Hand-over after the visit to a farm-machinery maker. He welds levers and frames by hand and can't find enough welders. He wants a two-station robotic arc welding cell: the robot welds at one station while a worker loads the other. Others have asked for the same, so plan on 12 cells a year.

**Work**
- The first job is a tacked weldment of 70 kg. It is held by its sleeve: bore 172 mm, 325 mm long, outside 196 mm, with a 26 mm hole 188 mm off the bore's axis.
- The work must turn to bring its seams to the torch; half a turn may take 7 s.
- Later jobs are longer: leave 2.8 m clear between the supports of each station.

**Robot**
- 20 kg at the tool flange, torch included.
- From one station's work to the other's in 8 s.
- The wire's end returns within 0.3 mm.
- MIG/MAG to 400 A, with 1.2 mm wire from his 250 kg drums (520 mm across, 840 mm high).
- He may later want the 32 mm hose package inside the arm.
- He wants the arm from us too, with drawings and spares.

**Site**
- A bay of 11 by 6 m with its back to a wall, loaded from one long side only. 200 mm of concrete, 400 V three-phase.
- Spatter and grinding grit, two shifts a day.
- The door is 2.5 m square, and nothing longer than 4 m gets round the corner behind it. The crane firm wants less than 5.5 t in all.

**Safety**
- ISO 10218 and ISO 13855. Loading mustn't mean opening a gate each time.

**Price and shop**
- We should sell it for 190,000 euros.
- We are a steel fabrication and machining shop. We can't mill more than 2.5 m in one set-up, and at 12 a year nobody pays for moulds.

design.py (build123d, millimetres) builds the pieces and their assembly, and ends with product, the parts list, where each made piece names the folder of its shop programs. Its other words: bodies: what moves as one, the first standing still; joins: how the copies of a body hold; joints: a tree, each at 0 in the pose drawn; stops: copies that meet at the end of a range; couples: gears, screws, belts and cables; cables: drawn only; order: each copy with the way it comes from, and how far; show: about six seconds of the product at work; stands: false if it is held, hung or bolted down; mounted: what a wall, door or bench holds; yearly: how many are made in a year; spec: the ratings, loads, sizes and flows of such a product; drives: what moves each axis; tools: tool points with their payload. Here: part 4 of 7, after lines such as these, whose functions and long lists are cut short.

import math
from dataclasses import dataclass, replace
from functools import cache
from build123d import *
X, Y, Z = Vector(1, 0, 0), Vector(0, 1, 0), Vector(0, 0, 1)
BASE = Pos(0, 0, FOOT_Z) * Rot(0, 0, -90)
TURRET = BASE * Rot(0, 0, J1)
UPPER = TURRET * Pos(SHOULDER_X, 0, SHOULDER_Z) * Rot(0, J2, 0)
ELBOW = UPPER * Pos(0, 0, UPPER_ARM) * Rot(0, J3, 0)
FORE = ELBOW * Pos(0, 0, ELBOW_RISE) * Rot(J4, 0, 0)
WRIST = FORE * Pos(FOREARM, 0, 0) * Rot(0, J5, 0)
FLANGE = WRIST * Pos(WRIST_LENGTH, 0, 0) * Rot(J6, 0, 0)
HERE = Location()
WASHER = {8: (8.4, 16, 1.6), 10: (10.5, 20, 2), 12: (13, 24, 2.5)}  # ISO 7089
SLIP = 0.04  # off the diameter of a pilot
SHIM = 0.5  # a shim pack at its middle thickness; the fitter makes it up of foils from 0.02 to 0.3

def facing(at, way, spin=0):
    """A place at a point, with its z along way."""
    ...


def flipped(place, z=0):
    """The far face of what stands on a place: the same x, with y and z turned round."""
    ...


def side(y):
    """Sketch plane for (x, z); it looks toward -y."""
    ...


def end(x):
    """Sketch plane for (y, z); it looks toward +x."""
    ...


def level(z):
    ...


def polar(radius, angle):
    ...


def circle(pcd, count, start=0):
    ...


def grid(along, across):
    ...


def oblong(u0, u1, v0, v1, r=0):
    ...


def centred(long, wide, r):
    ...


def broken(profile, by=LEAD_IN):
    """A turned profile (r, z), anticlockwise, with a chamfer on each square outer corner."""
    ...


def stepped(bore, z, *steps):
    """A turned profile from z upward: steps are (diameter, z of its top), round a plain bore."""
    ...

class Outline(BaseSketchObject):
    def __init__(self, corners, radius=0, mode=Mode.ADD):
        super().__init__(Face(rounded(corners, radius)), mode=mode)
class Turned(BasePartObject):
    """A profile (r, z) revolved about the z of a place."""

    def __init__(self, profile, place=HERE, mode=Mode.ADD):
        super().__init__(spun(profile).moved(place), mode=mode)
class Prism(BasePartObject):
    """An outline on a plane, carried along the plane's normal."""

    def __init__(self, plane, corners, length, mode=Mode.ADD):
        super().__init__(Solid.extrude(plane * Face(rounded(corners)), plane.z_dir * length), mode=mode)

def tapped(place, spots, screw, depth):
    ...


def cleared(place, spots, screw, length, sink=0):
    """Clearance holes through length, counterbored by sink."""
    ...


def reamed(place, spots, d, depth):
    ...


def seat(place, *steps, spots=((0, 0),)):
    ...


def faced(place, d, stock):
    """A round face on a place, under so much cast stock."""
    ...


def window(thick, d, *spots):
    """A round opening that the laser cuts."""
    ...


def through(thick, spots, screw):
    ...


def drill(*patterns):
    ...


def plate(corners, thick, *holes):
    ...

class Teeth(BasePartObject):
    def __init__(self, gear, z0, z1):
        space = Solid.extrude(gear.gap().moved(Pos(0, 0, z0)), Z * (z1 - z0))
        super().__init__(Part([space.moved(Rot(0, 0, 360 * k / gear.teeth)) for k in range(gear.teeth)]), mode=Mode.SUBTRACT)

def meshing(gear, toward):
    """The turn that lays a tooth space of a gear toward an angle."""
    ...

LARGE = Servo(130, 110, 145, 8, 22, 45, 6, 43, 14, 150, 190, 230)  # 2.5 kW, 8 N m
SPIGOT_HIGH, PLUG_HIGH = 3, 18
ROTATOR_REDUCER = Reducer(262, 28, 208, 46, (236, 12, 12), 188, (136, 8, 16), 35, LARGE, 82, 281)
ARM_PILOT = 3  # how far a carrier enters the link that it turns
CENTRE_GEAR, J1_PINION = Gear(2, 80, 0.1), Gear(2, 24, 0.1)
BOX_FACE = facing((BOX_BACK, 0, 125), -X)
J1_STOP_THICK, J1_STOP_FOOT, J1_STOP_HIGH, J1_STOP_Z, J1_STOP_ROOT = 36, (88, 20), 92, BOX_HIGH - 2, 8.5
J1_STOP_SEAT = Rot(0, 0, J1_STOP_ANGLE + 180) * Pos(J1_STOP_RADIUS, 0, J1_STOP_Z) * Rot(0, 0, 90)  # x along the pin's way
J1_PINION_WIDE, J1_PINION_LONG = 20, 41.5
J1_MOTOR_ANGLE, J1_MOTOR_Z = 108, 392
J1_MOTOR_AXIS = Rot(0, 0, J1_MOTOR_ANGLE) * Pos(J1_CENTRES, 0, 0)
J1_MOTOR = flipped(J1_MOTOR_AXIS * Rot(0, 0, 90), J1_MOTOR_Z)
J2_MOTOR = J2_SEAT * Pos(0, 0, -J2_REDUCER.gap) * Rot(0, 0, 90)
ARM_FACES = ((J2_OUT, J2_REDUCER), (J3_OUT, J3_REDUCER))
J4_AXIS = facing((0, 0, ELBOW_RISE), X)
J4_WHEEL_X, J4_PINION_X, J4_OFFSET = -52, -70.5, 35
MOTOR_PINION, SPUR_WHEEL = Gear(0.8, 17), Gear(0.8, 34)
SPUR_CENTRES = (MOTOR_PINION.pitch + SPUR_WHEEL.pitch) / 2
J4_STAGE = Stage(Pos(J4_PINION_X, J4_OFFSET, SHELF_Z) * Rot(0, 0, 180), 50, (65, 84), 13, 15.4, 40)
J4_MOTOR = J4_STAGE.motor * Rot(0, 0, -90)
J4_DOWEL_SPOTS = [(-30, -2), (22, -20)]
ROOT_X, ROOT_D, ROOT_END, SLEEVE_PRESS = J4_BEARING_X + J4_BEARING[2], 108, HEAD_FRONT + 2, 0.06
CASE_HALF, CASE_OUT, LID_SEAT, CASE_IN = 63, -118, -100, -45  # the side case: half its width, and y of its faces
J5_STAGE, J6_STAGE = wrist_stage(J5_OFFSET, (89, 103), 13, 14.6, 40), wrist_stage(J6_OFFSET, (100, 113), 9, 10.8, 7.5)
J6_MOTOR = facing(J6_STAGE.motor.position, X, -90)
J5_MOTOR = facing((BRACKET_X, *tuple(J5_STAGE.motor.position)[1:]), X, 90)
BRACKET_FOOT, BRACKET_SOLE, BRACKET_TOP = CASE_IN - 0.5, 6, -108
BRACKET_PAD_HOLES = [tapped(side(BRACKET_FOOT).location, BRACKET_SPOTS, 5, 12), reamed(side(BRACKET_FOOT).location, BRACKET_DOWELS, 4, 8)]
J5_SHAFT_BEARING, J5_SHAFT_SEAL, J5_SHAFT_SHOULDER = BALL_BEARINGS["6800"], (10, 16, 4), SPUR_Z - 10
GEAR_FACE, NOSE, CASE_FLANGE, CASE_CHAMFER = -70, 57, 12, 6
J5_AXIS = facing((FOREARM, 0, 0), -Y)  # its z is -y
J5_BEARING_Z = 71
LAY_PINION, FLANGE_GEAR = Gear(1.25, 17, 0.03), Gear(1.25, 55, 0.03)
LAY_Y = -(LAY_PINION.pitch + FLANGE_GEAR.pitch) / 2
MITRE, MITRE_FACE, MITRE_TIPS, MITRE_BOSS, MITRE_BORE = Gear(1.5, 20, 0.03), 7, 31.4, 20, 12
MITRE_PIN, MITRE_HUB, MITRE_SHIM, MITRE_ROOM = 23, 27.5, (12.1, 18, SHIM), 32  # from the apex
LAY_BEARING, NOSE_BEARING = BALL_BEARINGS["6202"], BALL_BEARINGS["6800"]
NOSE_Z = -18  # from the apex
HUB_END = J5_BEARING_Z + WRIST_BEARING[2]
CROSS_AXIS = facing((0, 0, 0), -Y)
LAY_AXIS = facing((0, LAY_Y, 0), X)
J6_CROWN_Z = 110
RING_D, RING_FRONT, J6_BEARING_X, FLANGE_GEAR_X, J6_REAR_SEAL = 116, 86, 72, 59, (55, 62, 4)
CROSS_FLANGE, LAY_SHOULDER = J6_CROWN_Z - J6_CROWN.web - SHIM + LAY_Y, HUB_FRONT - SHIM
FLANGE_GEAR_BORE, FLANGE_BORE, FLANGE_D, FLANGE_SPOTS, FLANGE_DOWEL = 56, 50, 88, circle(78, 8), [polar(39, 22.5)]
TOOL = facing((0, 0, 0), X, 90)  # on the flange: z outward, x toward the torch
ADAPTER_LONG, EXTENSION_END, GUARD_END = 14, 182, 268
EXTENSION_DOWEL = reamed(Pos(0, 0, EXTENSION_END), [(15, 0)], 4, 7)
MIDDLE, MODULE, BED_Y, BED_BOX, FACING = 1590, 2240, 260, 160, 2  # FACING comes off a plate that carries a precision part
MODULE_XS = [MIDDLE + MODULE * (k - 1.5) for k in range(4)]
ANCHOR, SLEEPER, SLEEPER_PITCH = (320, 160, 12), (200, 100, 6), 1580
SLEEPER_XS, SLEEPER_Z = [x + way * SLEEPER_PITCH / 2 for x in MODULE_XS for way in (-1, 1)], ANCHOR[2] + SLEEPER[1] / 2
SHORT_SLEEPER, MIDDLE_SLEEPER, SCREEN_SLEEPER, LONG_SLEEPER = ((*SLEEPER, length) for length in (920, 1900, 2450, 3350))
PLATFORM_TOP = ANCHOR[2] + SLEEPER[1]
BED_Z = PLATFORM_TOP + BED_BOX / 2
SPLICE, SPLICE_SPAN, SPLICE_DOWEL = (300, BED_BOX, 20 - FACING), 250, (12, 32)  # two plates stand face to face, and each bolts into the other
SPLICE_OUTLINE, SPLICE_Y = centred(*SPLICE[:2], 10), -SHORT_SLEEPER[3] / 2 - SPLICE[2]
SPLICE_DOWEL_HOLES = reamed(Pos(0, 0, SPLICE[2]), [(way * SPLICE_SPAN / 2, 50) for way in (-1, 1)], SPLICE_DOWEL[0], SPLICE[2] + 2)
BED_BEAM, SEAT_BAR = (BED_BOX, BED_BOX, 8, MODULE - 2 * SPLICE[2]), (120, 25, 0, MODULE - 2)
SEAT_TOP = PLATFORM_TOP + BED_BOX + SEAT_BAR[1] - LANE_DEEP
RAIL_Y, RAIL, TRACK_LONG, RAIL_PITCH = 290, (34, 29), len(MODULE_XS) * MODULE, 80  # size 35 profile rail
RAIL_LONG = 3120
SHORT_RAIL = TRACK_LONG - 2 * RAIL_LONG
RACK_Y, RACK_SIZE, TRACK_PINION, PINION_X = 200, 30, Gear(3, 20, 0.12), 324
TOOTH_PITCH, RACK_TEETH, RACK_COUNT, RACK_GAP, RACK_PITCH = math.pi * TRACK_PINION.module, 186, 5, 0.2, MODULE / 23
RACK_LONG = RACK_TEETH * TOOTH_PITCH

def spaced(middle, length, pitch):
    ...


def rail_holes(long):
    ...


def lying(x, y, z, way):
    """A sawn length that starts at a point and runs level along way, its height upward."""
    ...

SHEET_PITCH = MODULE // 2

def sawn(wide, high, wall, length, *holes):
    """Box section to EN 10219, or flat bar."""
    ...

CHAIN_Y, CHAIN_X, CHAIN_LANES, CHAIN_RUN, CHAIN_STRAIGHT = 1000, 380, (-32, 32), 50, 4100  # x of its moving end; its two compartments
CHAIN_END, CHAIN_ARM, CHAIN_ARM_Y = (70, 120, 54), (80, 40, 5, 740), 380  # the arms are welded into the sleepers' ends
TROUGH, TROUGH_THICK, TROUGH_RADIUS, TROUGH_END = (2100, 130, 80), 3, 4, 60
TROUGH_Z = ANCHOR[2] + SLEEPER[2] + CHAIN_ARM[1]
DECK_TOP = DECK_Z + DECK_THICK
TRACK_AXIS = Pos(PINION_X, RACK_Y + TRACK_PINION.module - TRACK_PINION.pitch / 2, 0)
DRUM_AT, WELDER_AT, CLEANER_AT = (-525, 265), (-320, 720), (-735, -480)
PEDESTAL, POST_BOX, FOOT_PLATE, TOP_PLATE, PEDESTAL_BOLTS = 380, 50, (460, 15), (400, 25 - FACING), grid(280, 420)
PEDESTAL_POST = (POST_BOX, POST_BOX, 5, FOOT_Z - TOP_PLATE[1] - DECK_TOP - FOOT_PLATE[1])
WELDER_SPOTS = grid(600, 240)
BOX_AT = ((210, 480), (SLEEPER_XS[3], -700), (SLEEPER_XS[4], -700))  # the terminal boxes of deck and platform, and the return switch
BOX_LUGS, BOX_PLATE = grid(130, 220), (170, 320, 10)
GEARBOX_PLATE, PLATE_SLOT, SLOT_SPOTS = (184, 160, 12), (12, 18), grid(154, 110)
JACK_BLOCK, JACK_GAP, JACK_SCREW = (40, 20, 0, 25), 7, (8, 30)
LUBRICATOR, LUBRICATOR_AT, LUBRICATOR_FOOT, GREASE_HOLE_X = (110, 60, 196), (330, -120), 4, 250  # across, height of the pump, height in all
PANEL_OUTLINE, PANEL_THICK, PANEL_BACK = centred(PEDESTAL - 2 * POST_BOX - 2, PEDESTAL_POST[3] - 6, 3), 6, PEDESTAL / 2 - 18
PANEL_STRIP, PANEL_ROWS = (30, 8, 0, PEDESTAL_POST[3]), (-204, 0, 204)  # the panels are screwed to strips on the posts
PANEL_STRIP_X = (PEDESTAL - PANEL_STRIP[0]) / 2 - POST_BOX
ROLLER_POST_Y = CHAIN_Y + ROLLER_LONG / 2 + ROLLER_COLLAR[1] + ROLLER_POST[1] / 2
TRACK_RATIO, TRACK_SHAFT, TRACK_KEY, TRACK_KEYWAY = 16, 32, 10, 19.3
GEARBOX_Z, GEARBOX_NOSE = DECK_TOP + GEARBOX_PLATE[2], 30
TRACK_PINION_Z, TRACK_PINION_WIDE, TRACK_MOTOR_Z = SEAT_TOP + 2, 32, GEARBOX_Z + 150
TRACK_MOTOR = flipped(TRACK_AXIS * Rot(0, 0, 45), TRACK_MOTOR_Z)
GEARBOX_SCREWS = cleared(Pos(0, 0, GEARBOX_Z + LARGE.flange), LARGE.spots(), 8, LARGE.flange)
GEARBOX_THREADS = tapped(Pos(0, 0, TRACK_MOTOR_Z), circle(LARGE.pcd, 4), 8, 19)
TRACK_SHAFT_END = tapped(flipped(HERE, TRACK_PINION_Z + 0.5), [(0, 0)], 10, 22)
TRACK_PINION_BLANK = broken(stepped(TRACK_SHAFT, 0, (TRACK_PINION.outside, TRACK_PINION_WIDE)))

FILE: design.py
def make_gearbox_case():
    with BuildPart() as case:
        Turned(stepped(0, GEARBOX_Z - GEARBOX_NOSE, (LARGE.spigot, GEARBOX_Z), (124, TRACK_MOTOR_Z)))
        for z, thick, turn in ((GEARBOX_Z, LARGE.flange, 0), (TRACK_MOTOR_Z - 24, 24, 45)):
            with BuildSketch(level(z)):
                RectangleRounded(LARGE.square, LARGE.square, 8, rotation=turn)
            extrude(amount=thick)
        Turned(
            stepped(0, GEARBOX_Z - GEARBOX_NOSE, (40.08, GEARBOX_Z + 30), (90.08, GEARBOX_Z + 80), (36.08, TRACK_MOTOR_Z - 4), (LARGE.spigot, TRACK_MOTOR_Z)),
            mode=Mode.SUBTRACT
        )
        drill(GEARBOX_SCREWS, GEARBOX_THREADS)
    return case.part


def make_gearbox_output():
    with BuildPart() as shaft:
        Turned(broken(stepped(0, TRACK_PINION_Z + 0.5, (TRACK_SHAFT - 0.02, TRACK_PINION_Z + TRACK_PINION_WIDE), (40, GEARBOX_Z + 30.05), (90, GEARBOX_Z + 69.95))))
        Prism(level(TRACK_PINION_Z + 3), oblong(10, TRACK_KEYWAY - 0.3, 0.02 - TRACK_KEY / 2, TRACK_KEY / 2 - 0.02), 26)
        drill(TRACK_SHAFT_END)
    return shaft.part


def make_gearbox_input():
    with BuildPart() as sun:
        Turned(broken(stepped(0, GEARBOX_Z + 70, (50, GEARBOX_Z + 79.95), (36, TRACK_MOTOR_Z - 6))))
        with BuildSketch(level(TRACK_MOTOR_Z)):
            Circle(LARGE.shaft / 2)
            Rectangle(LARGE.keyway(), LARGE.key, align=(Align.MIN, Align.CENTER))
        extrude(amount=-LARGE.stickout - 2, mode=Mode.SUBTRACT)
    return sun.part


def make_track_pinion():
    with BuildPart() as pinion:
        Turned(TRACK_PINION_BLANK)
        Teeth(TRACK_PINION, 0, TRACK_PINION_WIDE)
        Prism(level(0), oblong(0, TRACK_KEYWAY, -TRACK_KEY / 2, TRACK_KEY / 2), TRACK_PINION_WIDE, mode=Mode.SUBTRACT)
    return pinion.part


DRUM, DRUM_HIGH, CHIME, HOOD_HIGH, HOOD_LIP = 520, 840, (5, 18), 330, 6
HANDLE_ANGLE, LEVER_ANGLE = 190, 235
CHOCK, CHOCK_RADIUS = (50, 15, 0, 45), DRUM / 2 + 7  # a stop from full speed gives the drum 85 J, and it takes 235 to tip it
WELDER_SIZE, WELDER_THREADS = (760, 320, 740), tapped(flipped(HERE), WELDER_SPOTS, 8, 18)
POST, POST_PLATE, POST_SPOTS = (80, 80, 4, 800), (160, 10), grid(120, 120)
POST_PLATE_OUTLINE = centred(POST_PLATE[0], POST_PLATE[0], 10)
POST_SCREWS = cleared(flipped(HERE), POST_SPOTS, 8, POST_PLATE[1])
POST_THREADS = tapped(flipped(HERE), POST_SPOTS, 8, 14)
AIR_UNIT_Z, AIR_MODULE, AIR_TAB, AIR_BRACKET = 405, 40, 2, (90, 80, 6)  # the air unit's bracket is welded to the cleaner's post
AIR_BRACKET_OUTLINE, AIR_UNIT_SCREWS = centred(*AIR_BRACKET[:2], 3), cleared(Pos(0, 0, AIR_TAB), [(8, 30), (30, 30)], 4, AIR_TAB)
AIR_BRACKET_THREADS = through(AIR_BRACKET[2], AIR_UNIT_SCREWS.spots, 4)


def make_wire_drum():
    r, (proud, high) = DRUM / 2, CHIME
    with BuildPart() as drum:
        Turned([
            (0, 0), (r + 4, 0), (r + 4, 22), (r, 26), (r, DRUM_HIGH - high), (r + proud, DRUM_HIGH - high), (r + proud, DRUM_HIGH), (r - 4, DRUM_HIGH),
            (r - 4, 620), (0, 620)
        ])
        for turn in (HANDLE_ANGLE, HANDLE_ANGLE + 180):  # lifting loops on riveted plates
            flank = Plane(Rot(0, 0, turn) * lying(r - 3, 0, DRUM_HIGH - 70, X))
            Prism(flank, centred(60, 60, 6), 5)
            with BuildSketch(flank):
                Outline([(-38, 24), (-38, -75), (0, -110), (38, -75), (38, 24)], 16)
                Outline([(-32, 18), (-32, -72), (0, -102), (32, -72), (32, 18)], 10, mode=Mode.SUBTRACT)
            extrude(amount=11)
    return drum.part


@cache
def make_drum_chock():
    """Keeps the drum from sliding when the carriage brakes."""
    return sawn(*CHOCK)


def make_drum_hood():
    """A cone with a ribbed neck, a screwed top plate and the conduit's socket."""
    r, top = DRUM / 2 + CHIME[0], HOOD_HIGH - 20
    with BuildPart() as hood:
        Turned([
            (r - 14, 0), (r, 0), (r, HOOD_LIP), (r - 8, HOOD_LIP), (r - 8, 20), (90, 235), (50, top - 4), (54, top - 4), (54, top), (14, top), (14, HOOD_HIGH + 40),
            (6, HOOD_HIGH + 40), (6, top - 8), (46, top - 8), (86, 232), (r - 14, 18)
        ])
        with BuildSketch(level(top)):
            with PolarLocations(40, 4, 20):
                Circle(4.5)
        extrude(amount=7)
        for turn in range(0, 360, 45):
            Prism(Plane(Rot(0, 0, turn) * side(2).location), [(88, 235), (94, 238), (56, top - 6), (49, top - 6)], 4)
    return hood.part


def make_hood_ring():
    """The drum's split locking ring: its lever goes past centre and draws it shut round the chime and the hood's lip."""
    r, low, t = DRUM / 2 + CHIME[0], -CHIME[1], 0.8
    with BuildPart() as ring:
        Turned([
            (r - 4, low - t), (r + t, low - t), (r + t, HOOD_LIP + t), (r - 4, HOOD_LIP + t), (r - 4, HOOD_LIP), (r, HOOD_LIP), (r, low), (r - 4, low)
        ])
        Prism(level(low - 2), oblong(0, r + 2, -1.5, 1.5), 40, mode=Mode.SUBTRACT)
        with BuildSketch(level(low + 4)):
            Polygon(*(polar(r + 0.4, a) for a in range(-6, 26, 2)), polar(r + 5, 24), polar(r + 12, 10), polar(r + 12, -5), align=None)
        extrude(amount=16)
    return ring.part


def make_welder():
    """Power source on its water cooler."""
    long, wide, high = WELDER_SIZE
    with BuildPart() as welder:
        Prism(
            side(wide / 2),
            [(-long / 2, 0, 10), (long / 2, 0, 10), (long / 2, high - 90, 30), (long / 2 - 80, high, 30), (80 - long / 2, high, 30), (-long / 2, high - 90, 30)],
            wide
        )
        chamfer(welder.faces().filter_by(Axis.Y).edges(), 6)
        with BuildSketch(side(-wide / 2)):
            with Locations((0, 130), (0, 460)), GridLocations(1, 22, 1, 7):
                Rectangle(520, 9)
        extrude(amount=-4, mode=Mode.SUBTRACT)
        for y, z in ((-80, 560), (-80, 470), (80, 470)):
            Turned(broken(stepped(0, 0, (36, 40)), 2), facing((long / 2, y, z), X))
        drill(WELDER_THREADS)
    return welder.part


@cache
def make_post():
    return sawn(*POST)


@cache
def make_post_plate():
    return plate(POST_PLATE_OUTLINE, POST_PLATE[1], POST_SCREWS)


def make_cleaner():
    """Nozzle reamer with its clamp, wire cutter, sprayer and catch tray."""
    with BuildPart() as cleaner:
        Prism(level(0), centred(160, 160, 8), 22)
        Prism(level(22), oblong(-50, 115, -10, 75, 4), 245)
        Prism(level(150), oblong(-70, 20, -80, -10, 4), 50)  # clamp
        Prism(level(130), oblong(30, 100, -60, -10, 4), 70)  # cutter
        Prism(level(120), oblong(-5, 65, -88, -56, 6), 75)  # its air cylinder, with the grooves of the end switches
        for z in (138, 157, 176):
            Prism(level(z), oblong(-5, 65, -88, -85), 4, mode=Mode.SUBTRACT)
        Prism(level(35), oblong(30, 60, -40, -10, 3), 45)  # valve and its coil
        Turned(broken(stepped(0, 80, (22, 100)), 2), Pos(45, -25, 0))
        Prism(level(68), oblong(-130, -70, -90, -30, 8), 44)  # reamer's bearing
        for x, z in ((-35, 225), (100, 225), (-35, 252), (100, 252), (-35, 45), (100, 45)):  # the cover's screws
            Turned(broken(stepped(0, 0, (10, 4)), 1), facing((x, -10, z), -Y))
        Prism(level(200), oblong(-110, -50, -50, 30, 4), 62)
        Prism(level(70), oblong(-110, -50, -70, 30, 4), 130)
        Turned(stepped(0, -100, (36, 70)), Pos(-100, -60, 0))  # reamer's air motor
        Turned(broken(stepped(0, 200, (34, 245), (28, 280)), 2), Pos(-124, 0, 0))  # sprayer
        Prism(level(-110), oblong(-200, -84, -130, 10, 6), 100)
        Prism(level(-98), oblong(-196, -122, -126, 6, 4), 100, mode=Mode.SUBTRACT)
        drill(POST_THREADS)
    return cleaner.part


def make_air_bracket():
    return plate(AIR_BRACKET_OUTLINE, AIR_BRACKET[2], AIR_BRACKET_THREADS)


def make_air_unit():
    """The cleaner's filter-regulator with its gauge, and its oiler; their bowls hang along -y."""
    half = AIR_MODULE / 2
    with BuildPart() as unit:
        Prism(level(0), oblong(-AIR_MODULE, AIR_MODULE, -half, half, 4), AIR_MODULE)
        Prism(level(0), oblong(0, AIR_MODULE - 2, 0, AIR_MODULE - 2, 4), AIR_TAB)
        for x in (-half, half):
            Turned(broken(stepped(0, 0, (36, half + 18), (30, half + 80), (8, half + 92)), 2), facing((x, 0, half), -Y))
        Turned(broken(stepped(0, 0, (28, half + 36)), 2), facing((-half, 0, half), Y))
        Turned(broken(stepped(0, 0, (34, AIR_MODULE + 16)), 2), Pos(-half, 0))
        drill(AIR_UNIT_SCREWS)
    return unit.part


def make_panel():
    """Start, which also resets the light curtain, stop and emergency stop of one station. It stands outside the curtain."""
    with BuildPart() as panel:
        Prism(end(-110), [(-80, 0, 6), (80, 0, 6), (80, 130, 10), (-80, 70, 10)], 220)
        for x, d, high in ((-70, 28, 12), (-20, 28, 12), (60, 44, 34)):
            Turned(broken(stepped(0, -2, (d, high)), 3), Pos(x, 0, 100) * Rot(math.degrees(math.atan2(60, 160)), 0, 0))
        drill(POST_THREADS)
    return panel.part


# ================================================================ rotators
# A station's frame has the rotator's axis along x; the second station is the first turned round.
ROTATOR_Y, ROTATOR_Z, BEAM_X = -1650, 1090, (-2250, 950)
STATIONS = [Pos(0, ROTATOR_Y, 0), Pos(2 * MIDDLE, ROTATOR_Y, 0) * Rot(0, 0, 180)]
SPINDLES = [STATIONS[0] * Pos(0, 0, ROTATOR_Z), STATIONS[1] * Pos(0, 0, ROTATOR_Z) * Rot(180, 0, 0)]
CRANK_THICK, END_THICK, COLUMN_PLATE, CAP_Z = 25 - FACING, 20 - FACING, (340, 440, 20), 950
HEAD_X, TAIL_X = SLEEPER_XS[0], SLEEPER_XS[3]  # each crank passes its column at 117, over the 100 that ISO 13854 asks for a hand
HEAD_SEAT_X = HEAD_X + COLUMN_PLATE[0] / 2
COLUMN = (300, 400, 8, CAP_Z - PLATFORM_TOP - 2 * COLUMN_PLATE[2])
COLUMN_OUTLINE = centred(*COLUMN_PLATE[:2], 15)
HEAD_SEAT = facing((HEAD_SEAT_X, 0, ROTATOR_Z), X)
HEAD_MOTOR = HEAD_SEAT * Pos(0, 0, -ROTATOR_REDUCER.gap)
HEAD_PLATE_THICK, GUSSET, GUSSET_Y = 25 - FACING, (260, 220, 12), 165
HEAD_PLATE = [(-200, CAP_Z - ROTATOR_Z, 0), (200, CAP_Z - ROTATOR_Z, 0), (200, 90, 20), (130, 160, 20), (-130, 160, 20), (-200, 90, 20)]
HEAD_PLATE_FACE = faced(Pos(0, 0, HEAD_PLATE_THICK), ROTATOR_REDUCER.flange + 4, FACING)
HEAD_PLATE_PILOT = seat(Pos(0, 0, HEAD_PLATE_THICK), (ROTATOR_REDUCER.spigot + 0.1, HEAD_PLATE_THICK + 0.5))
HEAD_PLATE_CLAMP_HOLES = cleared(Pos(0, 0, HEAD_PLATE_THICK + FACING), grid(280, 220), 8, HEAD_PLATE_THICK + FACING)  # hold it on the mill
HEAD_PLATE_THREADS = ROTATOR_REDUCER.housing_holes(Pos(0, 0, HEAD_PLATE_THICK), HEAD_PLATE_THICK + 3.5)
GUSSET_OUTLINE = [(0, 0), (0, GUSSET[1]), (-20, GUSSET[1]), (-GUSSET[0], 20), (-GUSSET[0], 0)]
JOURNAL, JOURNAL_LONG, BRUSH_SPOTS = 90, TAIL_X + 85 - BEAM_X[1], [(125, 45), (125, -45)]
BRUSH_THREADS, BRUSH_SCREWS = through(COLUMN_PLATE[2], BRUSH_SPOTS, 8), cleared(Pos(0, 0, 14), BRUSH_SPOTS, 8, 14)
# Plummer block UCP218: centre height, bolt centres, foot, and the inner ring's ends and diameter. Its slots are drawn as holes
PLUMMER_HIGH, PLUMMER_BOLTS, PLUMMER_FOOT, INSERT_ENDS, INSERT_D = 101.6, 262, (88, 327, 33), (-39.7, 56.3), 112
PLUMMER_X, PACKER = -10, (100, 35, 0, 340)
PLUMMER_SOLE = ROTATOR_Z - CAP_Z - PLUMMER_HIGH  # over the cap; shims on the packer line the tail up with the head
PLUMMER = facing((PLUMMER_X, 0, ROTATOR_Z - CAP_Z), X)
PLUMMER_SCREWS = cleared(Pos(PLUMMER_X, 0, PLUMMER_SOLE + PLUMMER_FOOT[2]), [(0, way * PLUMMER_BOLTS / 2) for way in (1, -1)], 20, PLUMMER_FOOT[2] + 4)
PACKER_THREADS = tapped(facing((0, PACKER[1] / 2, PACKER[3] / 2), Y), PLUMMER_SCREWS.spots, 20, PACKER[1] + 5)
LOCK_SCREW = (12, 12)
LOCK_HOLES = [
    replace(tapped(PLUMMER * Rot(0, 0, turn) * facing((INSERT_D / 2, 0, 44), X), [(0, 0)], LOCK_SCREW[0], 14), sink=(INSERT_D - JOURNAL) / 2 - LOCK_SCREW[1])
    for turn in (30, 150)
]
BEAM_FACE, STRIP, BEAM_BOX, ROW = 322, (20, 40, 0, 1900), (180, 160, 6), 60  # y of the drilled strips' face
BEAM_Y = BEAM_FACE + STRIP[0] + BEAM_BOX[0] / 2
BEAM = (*BEAM_BOX, BEAM_X[1] - BEAM_X[0] - 2 * END_THICK)
SADDLE_X, SADDLE, SADDLE_BOLTS = -675, (250, 170, 12), 200
STRIP_XS = [x + step for x in range(-2165, -1100, 150) for step in (0, 40)] + [-965, SADDLE_X - SADDLE_BOLTS / 2, SADDLE_X + SADDLE_BOLTS / 2, -425, -385]
STRIP_FACE, SADDLE_DOWEL, SADDLE_DOWEL_X = facing((-STRIP[0] / 2, 0, 0), -X), (8, 20), 70
STRIP_HOLES = [
    tapped(STRIP_FACE, [(0, BEAM_X[0] + END_THICK - x) for x in STRIP_XS], 12, STRIP[0] + 3.5),
    reamed(STRIP_FACE, [(0, BEAM_X[0] + END_THICK - SADDLE_X - SADDLE_DOWEL_X)], SADDLE_DOWEL[0], 14),
]
END_OUTLINE, END_SPOTS = centred(230, 250, 15), grid(130, 212)
END_SCREWS = cleared(Pos(0, 0, END_THICK), END_SPOTS, 16, END_THICK)
CRANK_FLANK = [(-90, -90, 85), (BEAM_Y - 115, -125, 100), (BEAM_Y + 115, -125, 15)]
CRANK = CRANK_FLANK + [(u, -v, r) for u, v, r in CRANK_FLANK[::-1]]
CRANK_THREADS = through(CRANK_THICK, [(BEAM_Y + u, v) for u, v in END_SPOTS], 16)
HEAD_CRANK_SCREWS = cleared(Pos(0, 0, CRANK_THICK), ROTATOR_REDUCER.out_spots(), 16, CRANK_THICK)
HEAD_HUB_LONG, HEAD_HUB_BORE, HEAD_HUB_PILOT = BEAM_X[0] - CRANK_THICK - HEAD_SEAT_X - ROTATOR_REDUCER.out, 80, 100  # the hub stands on the carrier
HEAD_HUB = broken([
    (HEAD_HUB_BORE / 2, 0), ((ROTATOR_REDUCER.carrier + SLIP) / 2, 0), ((ROTATOR_REDUCER.carrier + SLIP) / 2, -ARM_PILOT), (100, -ARM_PILOT), (100, 12), (86, 26),
    (86, HEAD_HUB_LONG), *stepped(HEAD_HUB_BORE, HEAD_HUB_LONG, (HEAD_HUB_PILOT - SLIP, HEAD_HUB_LONG + 8))[1:]
])
HEAD_HUB_HOLES = cleared(Pos(0, 0, HEAD_HUB_LONG), ROTATOR_REDUCER.out_spots(), 16, HEAD_HUB_LONG)
HEAD_CRANK_PILOT = seat(flipped(HERE), (HEAD_HUB_PILOT, CRANK_THICK + 0.5))
TAIL_CRANK_BORE, TAIL_CRANK_BOND = window(CRANK_THICK, JOURNAL + 0.4), through(CRANK_THICK, [(180, -60)], 10)
JOURNAL_PROFILE = broken(stepped(50, 4, (JOURNAL, CRANK_THICK), (JOURNAL + 10, JOURNAL_LONG - 150), (JOURNAL - SLIP, JOURNAL_LONG)), 1)
OUTRIGGER, OUTRIGGER_FLANGE = (127, 6, 402), (230, 20 - FACING)
SADDLE_OUTLINE = oblong(-SADDLE[0] / 2, SADDLE[0] / 2, -BEAM_BOX[1] / 2, SADDLE[1] - BEAM_BOX[1] / 2, 3)
SADDLE_SCREWS = replace(cleared(Pos(0, 0, SADDLE[2]), grid(SADDLE_BOLTS, 2 * ROW), 12, SADDLE[2]), sink=-WASHER[12][2])
SADDLE_DOWEL_HOLES = reamed(Pos(0, 0, SADDLE[2]), [(SADDLE_DOWEL_X, way * ROW) for way in (1, -1)], SADDLE_DOWEL[0], SADDLE[2] + 2)
SADDLE_PLACE = facing((SADDLE_X, BEAM_FACE, 0), -Y)
SADDLE_TOP = (SADDLE[0], STRIP[0] + BEAM_BOX[0], 10)
SADDLE_TOP_OUTLINE, SADDLE_TOP_HOLES = centred(*SADDLE_TOP[:2], 3), window(SADDLE_TOP[2], 14, *grid(SADDLE_BOLTS, 130))
WORK_FACE, WORK_LONG = SADDLE[2] + OUTRIGGER[2] + OUTRIGGER_FLANGE[1], 325
TUBE_SIDE, FLANGE_RIM, FLANGE_BACK = OUTRIGGER[0] / 2, OUTRIGGER_FLANGE[0] / 2 + 1, SADDLE[2] + OUTRIGGER[2]
# A rib on either side of the outrigger's root and a fin on top of its far end; their corners are (off the axis, along it).
RIB_THICK, RIB_OUTLINE = 10, [(TUBE_SIDE, SADDLE[2]), (115, SADDLE[2]), (115, 22), (70, 120), (TUBE_SIDE, 120)]
FIN_THICK, FIN_OUTLINE = 20, [
    (TUBE_SIDE, 320), (70, 320), (118, 376, 80), (205, 416), (205, 428), (FLANGE_RIM, 428), (FLANGE_RIM, FLANGE_BACK), (TUBE_SIDE, FLANGE_BACK)
]
# The spindle goes through the flange from behind and pulls on its own head: 28 kN shear that with 15 MPa. A fillet round the head only stops it turning
SPINDLE_D, SPINDLE_THREAD, SPINDLE_HEAD, SPINDLE_NOSE = 36, (345, 430), (48, 16), (28, 442)
CLAMP_SPINDLE = broken(
    stepped(
        0, -OUTRIGGER_FLANGE[1] - SPINDLE_HEAD[1], (SPINDLE_HEAD[0], -OUTRIGGER_FLANGE[1]), (SPINDLE_D, SPINDLE_THREAD[0] - 8), (30, SPINDLE_THREAD[0]),
        (SPINDLE_D, SPINDLE_THREAD[1]), SPINDLE_NOSE
    ),
    1.5
)
# The work lies on the faced, bare flange. One short spigot with 1 of play centres its bore, and a diamond pin in its lever's hole sets its angle;
# that hole may lie 1.7 nearer or further. The guide under the post has 4 of play: it only carries the work until the clamp draws it flat,
# so the sleeve comes off however the post's weld shrinks it. The work's weight takes up the play, and the wire's touch finds each seam
WORK_BORE, LEVER_HOLE, LEVER_AT, CONE_LONG, CONE_ANGLE = 172, 26, (-130, -136), 10, 30
SPIGOT_D, WORK_GUIDE_D, PIN_D = WORK_BORE - 1, WORK_BORE - 4, LEVER_HOLE - 0.6
CONE_DROP = CONE_LONG * math.tan(math.radians(CONE_ANGLE))
WORK_GUIDE_Z, SPIGOT_LONG, PIN_LONG, PIN_SHANK, PIN_ACROSS, PIN_LAND = 200, 25, 24, 16, 20, 5
PIN_FLANK = [(PIN_LAND / 2, -PIN_D / 2), (PIN_ACROSS / 2, -2), (PIN_ACROSS / 2, 2), (PIN_LAND / 2, PIN_D / 2)]
PIN_DIAMOND = [*PIN_FLANK, (0, PIN_D / 2 + 3), *((-u, v) for u, v in PIN_FLANK[::-1]), (0, -PIN_D / 2 - 3)]
LEVER_WAY, EAR_WIDE = Rot(0, 0, math.degrees(math.atan2(*LEVER_AT[::-1]))), 44
EAR_OUTLINE = [
    (*tuple((LEVER_WAY * Pos(u, v)).position)[:2], r) for u, v, r in oblong(0, math.hypot(*LEVER_AT) + EAR_WIDE / 2, -EAR_WIDE / 2, EAR_WIDE / 2, 20)
]
FLANGE_TOP = Pos(0, 0, OUTRIGGER_FLANGE[1])
SPINDLE_HOLE, PIN_HOLE = seat(FLANGE_TOP, (SPINDLE_D + 0.1, OUTRIGGER_FLANGE[1] + 0.5)), reamed(FLANGE_TOP, [LEVER_AT], PIN_SHANK, OUTRIGGER_FLANGE[1] + 2)
FLANGE_CLAMP_HOLES = cleared(FLANGE_TOP, circle(84, 3), 12, OUTRIGGER_FLANGE[1])  # hold it on the mill
FLANGE_BOND = tapped(flipped(HERE), [(80, -50)], 10, OUTRIGGER_FLANGE[1] + 3)


def coned(bore, d, length):
    """The upper corners of a locator's profile."""
    r = d / 2
    return [(r, 0), (r, length - CONE_LONG), (r - CONE_DROP, length), (bore / 2, length)]


WORK_SPIGOT, WORK_GUIDE = (broken([(SPINDLE_D / 2 + 0.05, 0), *coned(SPINDLE_D + 0.1, d, SPIGOT_LONG)]) for d in (SPIGOT_D, WORK_GUIDE_D))
LOCATING_PIN = broken([*stepped(0, 2 - OUTRIGGER_FLANGE[1], (PIN_SHANK + 0.03, 0))[:-1], *coned(0, PIN_D, PIN_LONG)])
SLEEVE_LONG, SLEEVE_D = 30, 56
CLAMP_SLEEVE = broken(stepped(SPINDLE_D + 1, 0, (SLEEVE_D, SLEEVE_LONG)), 1)
CLAMP_BAR = (76, 200, 25)

CLAMP_BAR_OUTLINE = [(i * (CLAMP_BAR[0] / 2 - u), j * (CLAMP_BAR[1] / 2 - v), 6) for i, j in ((1, 1), (-1, 1), (-1, -1), (1, -1)) for u, v in ((0, 22), (16, 0))[::i * j]]
CLAMP_BAR_HOLE = window(CLAMP_BAR[2], SPINDLE_D + 1)
NUT, NUT_HIGH = 55, 31  # ISO 4032 M36; at 200 N m it presses with 28 kN, and the work slips at 420 N m, four times its own moment
# The screen runs forward to the light curtains. Each of these closes one station's front, from 250 to 2050 high. The arm stands 0.38 s after a beam
# is broken, so ISO 13855 asks 740 for a hand through the field and 1010 for one over it; the outstretched torch stays 1045 away, the work 1290
SCREEN_Y, CURTAIN_Y, SCREEN_HIGH, SCREEN_BOX, SCREEN_THICK = -1180, -3500, 2100, 60, 1.5
SCREEN_BAY = (SCREEN_Y - CURTAIN_Y) / 2
SCREEN_POST = (SCREEN_BOX, SCREEN_BOX, 4, SCREEN_HIGH - PLATFORM_TOP)
SCREEN_RAIL = (SCREEN_BOX, SCREEN_BOX, 4, SCREEN_BAY - SCREEN_BOX)
SCREEN_SHEET = (SCREEN_RAIL[3] + 24, SCREEN_POST[3] - 120)
SCREEN_OUTLINE = centred(*SCREEN_SHEET, 5)
CURTAIN, CURTAIN_Z, CURTAIN_TAB = (30, 1800, 36), 1150, 3
CURTAIN_SCREWS = cleared(Pos(0, 0, CURTAIN_TAB), [(0, way * (CURTAIN[1] / 2 + 15)) for way in (1, -1)], 4, CURTAIN_TAB)
CURTAIN_FACES = {way: lying(way * SCREEN_BOX / 2, 0, CURTAIN_Z - PLATFORM_TOP, X * way) for way in (1, -1)}
CURTAIN_THREADS = [tapped(face, CURTAIN_SCREWS.spots, 4, SCREEN_POST[2] + 2) for face in CURTAIN_FACES.values()]
PANEL_Y = CURTAIN_Y - 270
# A laser scanner on each head column sweeps its station 300 above the floor, under the work, from the curtain to the track. Its rear field
# begins 1500 before the deck's edge (1080 + 1600 x 0.25 s, ISO 13855), and covers the way under the beam and the passage past the screen
SCANNER, SCANNER_Z, SCANNER_BACK, SCANNER_PLATE = (112, 151, 111), 250, 3, (160, 110, 10)
SCANNER_SCREWS = cleared(Pos(0, 0, SCANNER_BACK), grid(134, 60), 5, SCANNER_BACK)
SCANNER_PLATE_OUTLINE, SCANNER_PLATE_THREADS = centred(*SCANNER_PLATE[:2], 6), through(SCANNER_PLATE[2], SCANNER_SCREWS.spots, 5)
SCANNER_SOLE, SCANNER_WINDOW = -60, 25  # below and above the middle of its back plate


@cache
def make_column():
    return sawn(*COLUMN)


@cache
def make_column_plate():
    return plate(COLUMN_OUTLINE, COLUMN_PLATE[2])


@cache
def make_tail_cap():
    return plate(COLUMN_OUTLINE, COLUMN_PLATE[2], BRUSH_THREADS)


@cache
def make_packer():
    return sawn(*PACKER, PACKER_THREADS)


@cache
def make_plummer_shim():
    with BuildPart() as shim:
        Prism(Plane(Pos(PLUMMER_X, 0, PACKER[1])), centred(*PLUMMER_FOOT[:2], 0), PLUMMER_SOLE - PACKER[1])
        drill(PLUMMER_SCREWS)
    return shim.part


@cache
def make_head_plate():
    return plate(HEAD_PLATE, HEAD_PLATE_THICK + FACING, HEAD_PLATE_FACE, HEAD_PLATE_PILOT, HEAD_PLATE_THREADS, HEAD_PLATE_CLAMP_HOLES)


@cache
def make_gusset():
    return plate(GUSSET_OUTLINE, GUSSET[2])


def ball_seat(play):
    """The crowned outside of a self-aligning insert, upward."""
    return [(77 + play, -19), (80 + play, -7), (80 + play, 7), (77 + play, 19)]


@cache
def make_plummer_housing():
    with BuildPart() as housing:
        Prism(Plane(Pos(PLUMMER_X, 0, PLUMMER_SOLE)), centred(*PLUMMER_FOOT[:2], 15), PLUMMER_FOOT[2])
        Prism(Plane(PLUMMER * Pos(0, 0, -28)), [(-104, 20 - PLUMMER_HIGH, 0), (104, 20 - PLUMMER_HIGH, 0), (94, 96, 94), (-94, 96, 94)], 56)
        Turned([(0, -45), (77.04, -45), *ball_seat(0.04), (77.04, 45), (0, 45)], PLUMMER, mode=Mode.SUBTRACT)
        drill(PLUMMER_SCREWS)
    return housing.part


@cache
def make_plummer_insert():
    """Slides on the journal, and is locked by two set screws once the beam hangs."""
    (z0, z1), r = INSERT_ENDS, INSERT_D / 2
    with BuildPart() as insert:
        Turned([(JOURNAL / 2, z0), (r, z0), (r, -19), *ball_seat(0), (r, 19), (r, z1), (JOURNAL / 2, z1)], PLUMMER)
        drill(*LOCK_HOLES)
    return insert.part


@cache
def make_earth_brush():
    """Sprung copper-graphite contact on the journal's end. Its foot insulates it from the platform."""
    face = BEAM_X[1] + JOURNAL_LONG - TAIL_X
    with BuildPart() as brush:
        Prism(level(0), oblong(100, 150, -60, 60, 6), 14)
        Prism(level(14), oblong(105, 145, -25, 25, 4), 165)
        Turned(stepped(56, face, (84, 106)), facing((0, 0, ROTATOR_Z - CAP_Z), X))
        drill(BRUSH_SCREWS)
    return brush.part


@cache
def make_head_hub():
    with BuildPart() as hub:
        Turned(HEAD_HUB)
        drill(HEAD_HUB_HOLES)
    return hub.part


@cache
def make_head_crank():
    return plate(CRANK, CRANK_THICK, HEAD_CRANK_PILOT, HEAD_CRANK_SCREWS, CRANK_THREADS)


@cache
def make_tail_crank():
    return plate(CRANK, CRANK_THICK, TAIL_CRANK_BORE, CRANK_THREADS, TAIL_CRANK_BOND)


@cache
def make_journal():
    with BuildPart() as journal:
        Turned(JOURNAL_PROFILE)
    return journal.part


@cache
def make_fixture_beam():
    return sawn(*BEAM)


@cache
def make_hole_strip():
    return sawn(*STRIP, *STRIP_HOLES)


@cache
def make_beam_end():
    return plate(END_OUTLINE, END_THICK, END_SCREWS)


@cache
def make_saddle_face():
    return plate(SADDLE_OUTLINE, SADDLE[2], SADDLE_SCREWS, SADDLE_DOWEL_HOLES)


@cache
def make_saddle_top():
    return plate(SADDLE_TOP_OUTLINE, SADDLE_TOP[2], SADDLE_TOP_HOLES)


@cache
def make_outrigger():
    d, wall, length = OUTRIGGER
    with BuildPart() as tube:
        Turned(stepped(d - 2 * wall, 0, (d, length)))
    return tube.part


@cache
def make_outrigger_rib():
    return plate(RIB_OUTLINE, RIB_THICK)


@cache
def make_outrigger_fin():
    return plate(FIN_OUTLINE, FIN_THICK)


@cache
def make_outrigger_flange():
    with BuildPart() as flange:
        with BuildSketch():
            Circle(OUTRIGGER_FLANGE[0] / 2)
            Outline(EAR_OUTLINE)
        extrude(amount=OUTRIGGER_FLANGE[1])
        drill(SPINDLE_HOLE, PIN_HOLE, FLANGE_BOND, FLANGE_CLAMP_HOLES)
    return flange.part


@cache
def make_clamp_spindle():
    with BuildPart() as spindle:
        Turned(CLAMP_SPINDLE)
    return spindle.part


@cache
def make_work_spigot():
    with BuildPart() as spigot:
        Turned(WORK_SPIGOT)
    return spigot.part


@cache
def make_work_guide():
    with BuildPart() as guide:
        Turned(WORK_GUIDE)
    return guide.part


@cache
def make_locating_pin():
    """It is relieved toward the spindle and away from it, so that it sets only the angle."""
    with BuildPart() as pin:
        Turned(LOCATING_PIN)
        with BuildSketch():
            Circle(PIN_D)
            Outline(PIN_DIAMOND, mode=Mode.SUBTRACT)
        extrude(amount=PIN_LONG, mode=Mode.SUBTRACT)
    return pin.part


@cache
def make_clamp_sleeve():
    """Hub of the clamp bar: it slides on the spindle, and the nut presses it against the work."""
    with BuildPart() as sleeve:
        Turned(CLAMP_SLEEVE)
    return sleeve.part


@cache
def make_clamp_bar():
    return plate(CLAMP_BAR_OUTLINE, CLAMP_BAR[2], CLAMP_BAR_HOLE)


@cache
def make_nut():
    with BuildPart() as nut:
        with BuildSketch():
            RegularPolygon(NUT / 2, 6, major_radius=False)
            Circle(SPINDLE_D / 2, mode=Mode.SUBTRACT)
        extrude(amount=NUT_HIGH)
        Turned([(0, 0), (NUT / 2 - 1, 0), (NUT / 2 + 6, 4), (NUT / 2 + 6, NUT_HIGH - 4), (NUT / 2 - 1, NUT_HIGH), (0, NUT_HIGH)], mode=Mode.INTERSECT)
    return nut.part


@cache
def make_work():
    """The tacked weldment: a sleeve with a post, a table and a tapered arm."""
    with BuildPart() as work:
        Turned(stepped(0, 0, (236, 14), (196, WORK_LONG)))
        post = Pos(0, 0, 168) * Rot(0, 0, 5)
        Prism(Plane(post * Rot(90, 0, 0)).offset(-348), centred(150, 140, 24), 650)
        with Locations(*[post * Pos(*tack) for way in (1, -1) for tack in ((way * 75, 63, 0), (0, 98, way * 70))]):
            Sphere(6, rotation=(90, 0, 0))
        Prism(side(345), [(-300, 70, 3), (50, 70, 3), (50, 250, 3), (-330, 250, 3), (-330, 150, 3), (-300, 150, 3)], -20)  # table
        Prism(side(346), oblong(-205, -80, 100, 190, 20), 52)
        Prism(level(84), [(-275, 346), (-275, 304, 14), (-205, 296), (-205, 346)], 12)
        Prism(level(2), [(-105, -30, 0), (-160, -140, 22), (-110, -165, 22), (-60, -90, 0)], 12)  # lever
        Prism(side(-8), [(60, 40), (130, 10), (360, -100), (890, -100, 20), (880, 45, 20), (305, 150), (60, 240)], 12)
        with BuildSketch(side(-8)):
            with Locations((695, 0), (820, 0)):
                SlotOverall(72, 22, rotation=90)
            with Locations((641, 24), (750, 15)):
                Circle(15)
        extrude(amount=12, mode=Mode.SUBTRACT)
        Prism(level(-54), [(330, -10), (820, -10), (805, 43), (330, 88)], 12)  # the rib whose seam is being welded
        Prism(level(60), [(60, -10), (60, -100), (720, -95), (740, -10)], 12)
        Turned(stepped(0, 0, (LEVER_HOLE, 100)), Pos(*LEVER_AT), mode=Mode.SUBTRACT)
        Turned(stepped(0, 0, (18, 100)), Pos(-250, 324, 0), mode=Mode.SUBTRACT)
        Turned(stepped(0, 0, (WORK_BORE, WORK_LONG)), mode=Mode.SUBTRACT)
    return work.part


@cache
def make_screen_post():
    return sawn(*SCREEN_POST)


@cache
def make_screen_rail():
    return sawn(*SCREEN_RAIL)


@cache
def make_screen_sheet():
    return plate(SCREEN_OUTLINE, SCREEN_THICK)


@cache
def make_curtain_post():
    return sawn(*SCREEN_POST, *CURTAIN_THREADS)


@cache
def make_curtain():
    """Sender or receiver of a light curtain, with its end tabs; it looks along z."""
    wide, long, deep = CURTAIN
    with BuildPart() as curtain:
        Prism(side(long / 2), [(-wide / 2, 0), (wide / 2, 0), (wide / 2, deep, 4), (-wide / 2, deep, 4)], long)
        Prism(level(0), centred(wide - 10, long + 50, 6), CURTAIN_TAB)
        Prism(level(deep), centred(14, long - 40, 3), -1, mode=Mode.SUBTRACT)
        drill(CURTAIN_SCREWS)
    return curtain.part


@cache
def make_scanner_plate():
    return plate(SCANNER_PLATE_OUTLINE, SCANNER_PLATE[2], SCANNER_PLATE_THREADS)


@cache
def make_scanner():
    """On its back plate, with y upward; it looks round through the cone on top."""
    wide, high, deep = SCANNER
    front, top = SCANNER_BACK + deep, SCANNER_SOLE + high
    with BuildPart() as scanner:
        Prism(level(0), centred(150, 90, 6), SCANNER_BACK)
        Prism(side(SCANNER_WINDOW), [(-wide / 2, SCANNER_BACK), (wide / 2, SCANNER_BACK), (wide / 2, front, 50), (-wide / 2, front, 50)], SCANNER_WINDOW - SCANNER_SOLE)
        Turned([(0, SCANNER_WINDOW), (38, SCANNER_WINDOW), (50, top - 10), (52, top - 10), (52, top), (0, top)], facing((0, 0, front - wide / 2), Y))
        drill(SCANNER_SCREWS)
    return scanner.part


# ================================================================ where the copies stand
def in_rack(gear):
    """The turn that meshes a gear of the carriage with the rack, which has a tooth space at the track's middle."""
    return Rot(0, 0, 90 - math.degrees((MIDDLE - PINION_X) % TOOTH_PITCH / (gear.pitch / 2)))


J1_GEAR_PLACE = TURRET * Rot(0, 0, J1_MOTOR_ANGLE)
J1_PINION_PLACE = TURRET * J1_MOTOR_AXIS * Pos(0, 0, J1_MOTOR_Z - SPIGOT_HIGH - 1 - J1_PINION_LONG) * meshing(J1_PINION, 180)
TRACK_SHAFT_PLACE = TRACK_AXIS * in_rack(TRACK_PINION)
J4_ROOT = FORE * facing((0, 0, 0), X)
J6_AXIS = WRIST * facing((0, 0, 0), X)
STAGES = [replace(stage, place=frame * stage.place) for frame, stage in ((ELBOW, J4_STAGE), (FORE, J5_STAGE), (FORE, J6_STAGE))]
PINION_TURN = meshing(MOTOR_PINION, 180)
J5_SHAFT_PLACE = STAGES[1].place * Pos(SPUR_CENTRES, 0, 0) * PINION_TURN
MOTOR_PINIONS = [STAGES[k].motor * PINION_TURN for k in (0, 2)]
LAY_PLACE = WRIST * LAY_AXIS * meshing(LAY_PINION, 0)
CROSS_PLACE = WRIST * CROSS_AXIS * Pos(0, 0, -LAY_Y) * Rot(0, 0, 180 / MITRE.teeth - 180 / LAY_PINION.teeth)
J6_CROWN_PLACE = flipped(CROSS_PLACE, J6_CROWN_Z + LAY_Y)
J5_CROWN_PLACE = WRIST * CROSS_AXIS * Pos(0, 0, HUB_END + SHIM)
J4_CROWN_PLACE = flipped(J4_ROOT, J4_WHEEL_X)
J4_RING_PLACE = ELBOW * J4_AXIS * Pos(0, 0, ROOT_X)
CAP_PLACE = FORE * J5_AXIS * Pos(0, 0, -CASE_OUT)
SEAL_RINGS = [flipped(FORE * J5_AXIS, -GEAR_FACE), J6_AXIS * Pos(0, 0, RING_FRONT)]
WRIST_BEARINGS = [FORE * J5_AXIS * Pos(0, 0, J5_BEARING_Z), J6_AXIS * Pos(0, 0, J6_BEARING_X)]
PINION_BEARINGS = [stage.place * Pos(0, 0, stage.bearings[k]) for k in (0, 1) for stage in STAGES]  # the three rear ones, then the front ones
MESH_SHIMS = [stage.place * Pos(0, 0, stage.shims[k]) for k in (0, 1) for stage in STAGES]
SMALL_BEARINGS = [J5_SHAFT_PLACE * Pos(0, 0, J5_SHAFT_SHOULDER - J5_SHAFT_BEARING[2]), CROSS_PLACE * Pos(0, 0, NOSE_Z)]
LAY_BEARINGS = [LAY_PLACE * Pos(0, 0, z) for z in (MITRE_HUB, LAY_SHOULDER - LAY_BEARING[2])] + [CROSS_PLACE * Pos(0, 0, MITRE_HUB)]
SEAT_SHIMS = [place * Pos(0, 0, z) for place, top in ((LAY_PLACE, LAY_SHOULDER), (CROSS_PLACE, MITRE_HUB + LAY_BEARING[2])) for z in (MITRE_HUB - SHIM, top)]
J1_STOP_PLACE = BASE * J1_STOP_SEAT * Rot(90, 0, 0) * Pos(0, 0, -J1_STOP_THICK / 2)
ARM_DOWELS = [UPPER * out * g.dowel_hole(Pos(0, 0, g.out - g.dowel()[1] / 2)).mouths()[0] for out, g in ARM_FACES]
DOWELS = [
    *(STAGES[0].place * Pos(x, y, -7) for x, y in J4_DOWEL_SPOTS), FLANGE * TOOL * Pos(*EXTENSION_DOWEL.spots[0], EXTENSION_END - 6),
    FLANGE * TOOL * Pos(*FLANGE_DOWEL[0], -5.5), *(FORE * mouth * Pos(0, 0, -BRACKET_SOLE) for mouth in BRACKET_PAD_HOLES[1].mouths())
]
LARGE_MOTORS = [TURRET * J1_MOTOR, TURRET * J2_MOTOR, TRACK_MOTOR, *(station * HEAD_MOTOR for station in STATIONS)]
ALIKE_MOTORS = LARGE_MOTORS[:1] + LARGE_MOTORS[2:]  # all but J2's, which is longer
LARGE_ROTORS = [flipped(J1_PINION_PLACE, J1_PINION_LONG + SPIGOT_HIGH + 1), *ALIKE_MOTORS[1:]]
SMALL_MOTORS = [ELBOW * J4_MOTOR, FORE * J5_MOTOR, FORE * J6_MOTOR]
SMALL_ROTORS = [MOTOR_PINIONS[0], SMALL_MOTORS[1], MOTOR_PINIONS[1]]
HEAD_SEATS = [station * HEAD_SEAT for station in STATIONS]
HEAD_CRANKS = [spindle * facing((BEAM_X[0] - CRANK_THICK, 0, 0), X) for spindle in SPINDLES]
TAIL_CRANKS = [spindle * facing((BEAM_X[1], 0, 0), X) for spindle in SPINDLES]
BEAM_ENDS = [spindle * facing((x, BEAM_Y, 0), way) for spindle in SPINDLES for x, way in zip(BEAM_X, (X, -X))]
SADDLES = [spindle * SADDLE_PLACE for spindle in SPINDLES]
SADDLE_DOWELS = [saddle * mouth * Pos(0, 0, -SADDLE_DOWEL[1] - 1) for saddle in SADDLES for mouth in SADDLE_DOWEL_HOLES.mouths()]
TAIL_TOPS = [station * Pos(TAIL_X, 0, CAP_Z) for station in STATIONS]
COLUMNS = [station * Pos(x, 0, PLATFORM_TOP) for x in (HEAD_X, TAIL_X) for station in STATIONS]
HEAD_XS, TAIL_XS = ((x, 2 * MIDDLE - x) for x in (HEAD_X, TAIL_X))
POSTS = [Pos(*CLEANER_AT, DECK_TOP), *(Pos(x, PANEL_Y, PLATFORM_TOP) for x in HEAD_XS)]
POST_TOPS = [post * Pos(0, 0, POST[3]) for post in POSTS]
RAILS, SHORT_RAILS = (
    [Pos(MIDDLE, 0, SEAT_TOP) * Rot(0, 0, turn) * Pos(k * RAIL_LONG - TRACK_LONG / 2, -RAIL_Y) for k in ks for turn in (0, 180)] for ks in ((0, 1), (2,))
)
RAIL_LENGTHS = [(rail, rail_holes(long)) for rails, long in ((RAILS, RAIL_LONG), (SHORT_RAILS, SHORT_RAIL)) for rail in rails]
RAIL_CAPS = [rail * mouth for rail, holes in RAIL_LENGTHS for mouth in holes.mouths()]
RACKS = [Pos(x, 0, SEAT_TOP) for x in spaced(MIDDLE, RACK_COUNT * RACK_LONG, RACK_LONG)]
SHEETS = [Pos(x, 0) for x in spaced(MIDDLE, TRACK_LONG, SHEET_PITCH)]
GEARBOX_SEAT, ON_LUBRICATOR = TRACK_AXIS * Pos(0, 0, DECK_TOP), Pos(*LUBRICATOR_AT, DECK_TOP)
JACK = GEARBOX_SEAT * Pos(0, -GEARBOX_PLATE[1] / 2 - JACK_GAP - JACK_BLOCK[1] / 2)
SCANNERS = [station * lying(HEAD_X + COLUMN[0] / 2 + SCANNER_PLATE[2], 0, SCANNER_Z, X) for station in STATIONS]
BOXES = [Pos(*BOX_AT[0], DECK_TOP), *(Pos(*spot, PLATFORM_TOP + BOX_PLATE[2]) for spot in BOX_AT[1:])]
CONNECTOR = BASE * BOX_FACE
ON_TOOL = FLANGE * TOOL
PEDESTAL_FLOOR = DECK_TOP + FOOT_PLATE[1]
PANELS = [Rot(0, 0, 90 * k) * facing((0, -PANEL_BACK, PEDESTAL_FLOOR + PEDESTAL_POST[3] / 2), -Y) for k in range(4)]
PANEL_STRIPS = [Rot(0, 0, 90 * k) * Pos(way * PANEL_STRIP_X, PANEL_STRIP[1] / 2 - PANEL_BACK, PEDESTAL_FLOOR) for k in range(4) for way in (-1, 1)]
AIR_UNIT = POSTS[0] * facing((POST[0] / 2 + AIR_BRACKET[0] / 2, 0, AIR_UNIT_Z), -Y)

BEAMS = [(x, way * BED_Y) for x in MODULE_XS for way in (-1, 1)]
SHORT_SLEEPERS = [lying(x, -SHORT_SLEEPER[3] / 2, SLEEPER_Z, Y) for x in SLEEPER_XS]
LONG_SLEEPERS, MIDDLE_SLEEPERS = ([lying(x, SPLICE_Y - SPLICE[2], SLEEPER_Z, -Y) for x in xs] for xs in (HEAD_XS, TAIL_XS))
SCREEN_FOOT = lying(MIDDLE, (SCREEN_Y + CURTAIN_Y + SCREEN_SLEEPER[3]) / 2, SLEEPER_Z, -Y)
ANCHORS = [Pos(x, 0) * Rot(0, 0, turn) * Pos(0, SHORT_SLEEPER[3] / 2 - 100) for x in SLEEPER_XS for turn in (0, 180)] + [
    Pos(sleeper.position.X, y) * Rot(0, 0, turn)
    for sleepers, size in ((LONG_SLEEPERS, LONG_SLEEPER), (MIDDLE_SLEEPERS, MIDDLE_SLEEPER), ([SCREEN_FOOT], SCREEN_SLEEPER)) for sleeper in sleepers
    for y, turn in ((ROTATOR_Y + 320, 0), (sleeper.position.Y - size[3] + 100, 180))
]
# Both ends of every bed beam, then a pair at each column frame. The track's two ends are left open for a further module.
SPLICES = [lying(x + way * MODULE / 2, y, BED_Z, X * -way) for x, y in BEAMS for way in (-1, 1)] + [
    lying(x, SPLICE_Y, ANCHOR[2] + SPLICE[1] / 2, way) for x in HEAD_XS + TAIL_XS for way in (Y, -Y)
]
SPLICE_PAIRS = [(k, k + 3) for k in range(1, 12, 2)] + [(k, k + 1) for k in range(16, 24, 2)]
SPLICE_DOWELS = [SPLICES[k] * mouth * Pos(0, 0, -SPLICE[2] - SPLICE_DOWEL[1] / 2) for _, k in SPLICE_PAIRS for mouth in SPLICE_DOWEL_HOLES.mouths()]
SEATS = [lying(x - SEAT_BAR[3] / 2, y, PLATFORM_TOP + BED_BOX + SEAT_BAR[1] / 2, X) for x, y in BEAMS]
TROUGHS = [Pos(TAIL_XS[1] - TROUGH_END + 2 * k * TROUGH[0], CHAIN_Y, TROUGH_Z) * Rot(0, 0, 180 * k) for k in (0, 1)]
CHAIN_ENDS = [flipped(Pos(CHAIN_X, CHAIN_Y, DECK_TOP), CHAIN_END[2]), TROUGHS[0] * Pos(TROUGH_END, 0, TROUGH_THICK)]
CHAIN_ARM_XS = SLEEPER_XS[4:] + SLEEPER_XS[2:4]  # four under the troughs, and two for rollers alone
ROLLER_POSTS = [Pos(x, ROLLER_POST_Y, TROUGH_Z) for x in SLEEPER_XS[2:5]]
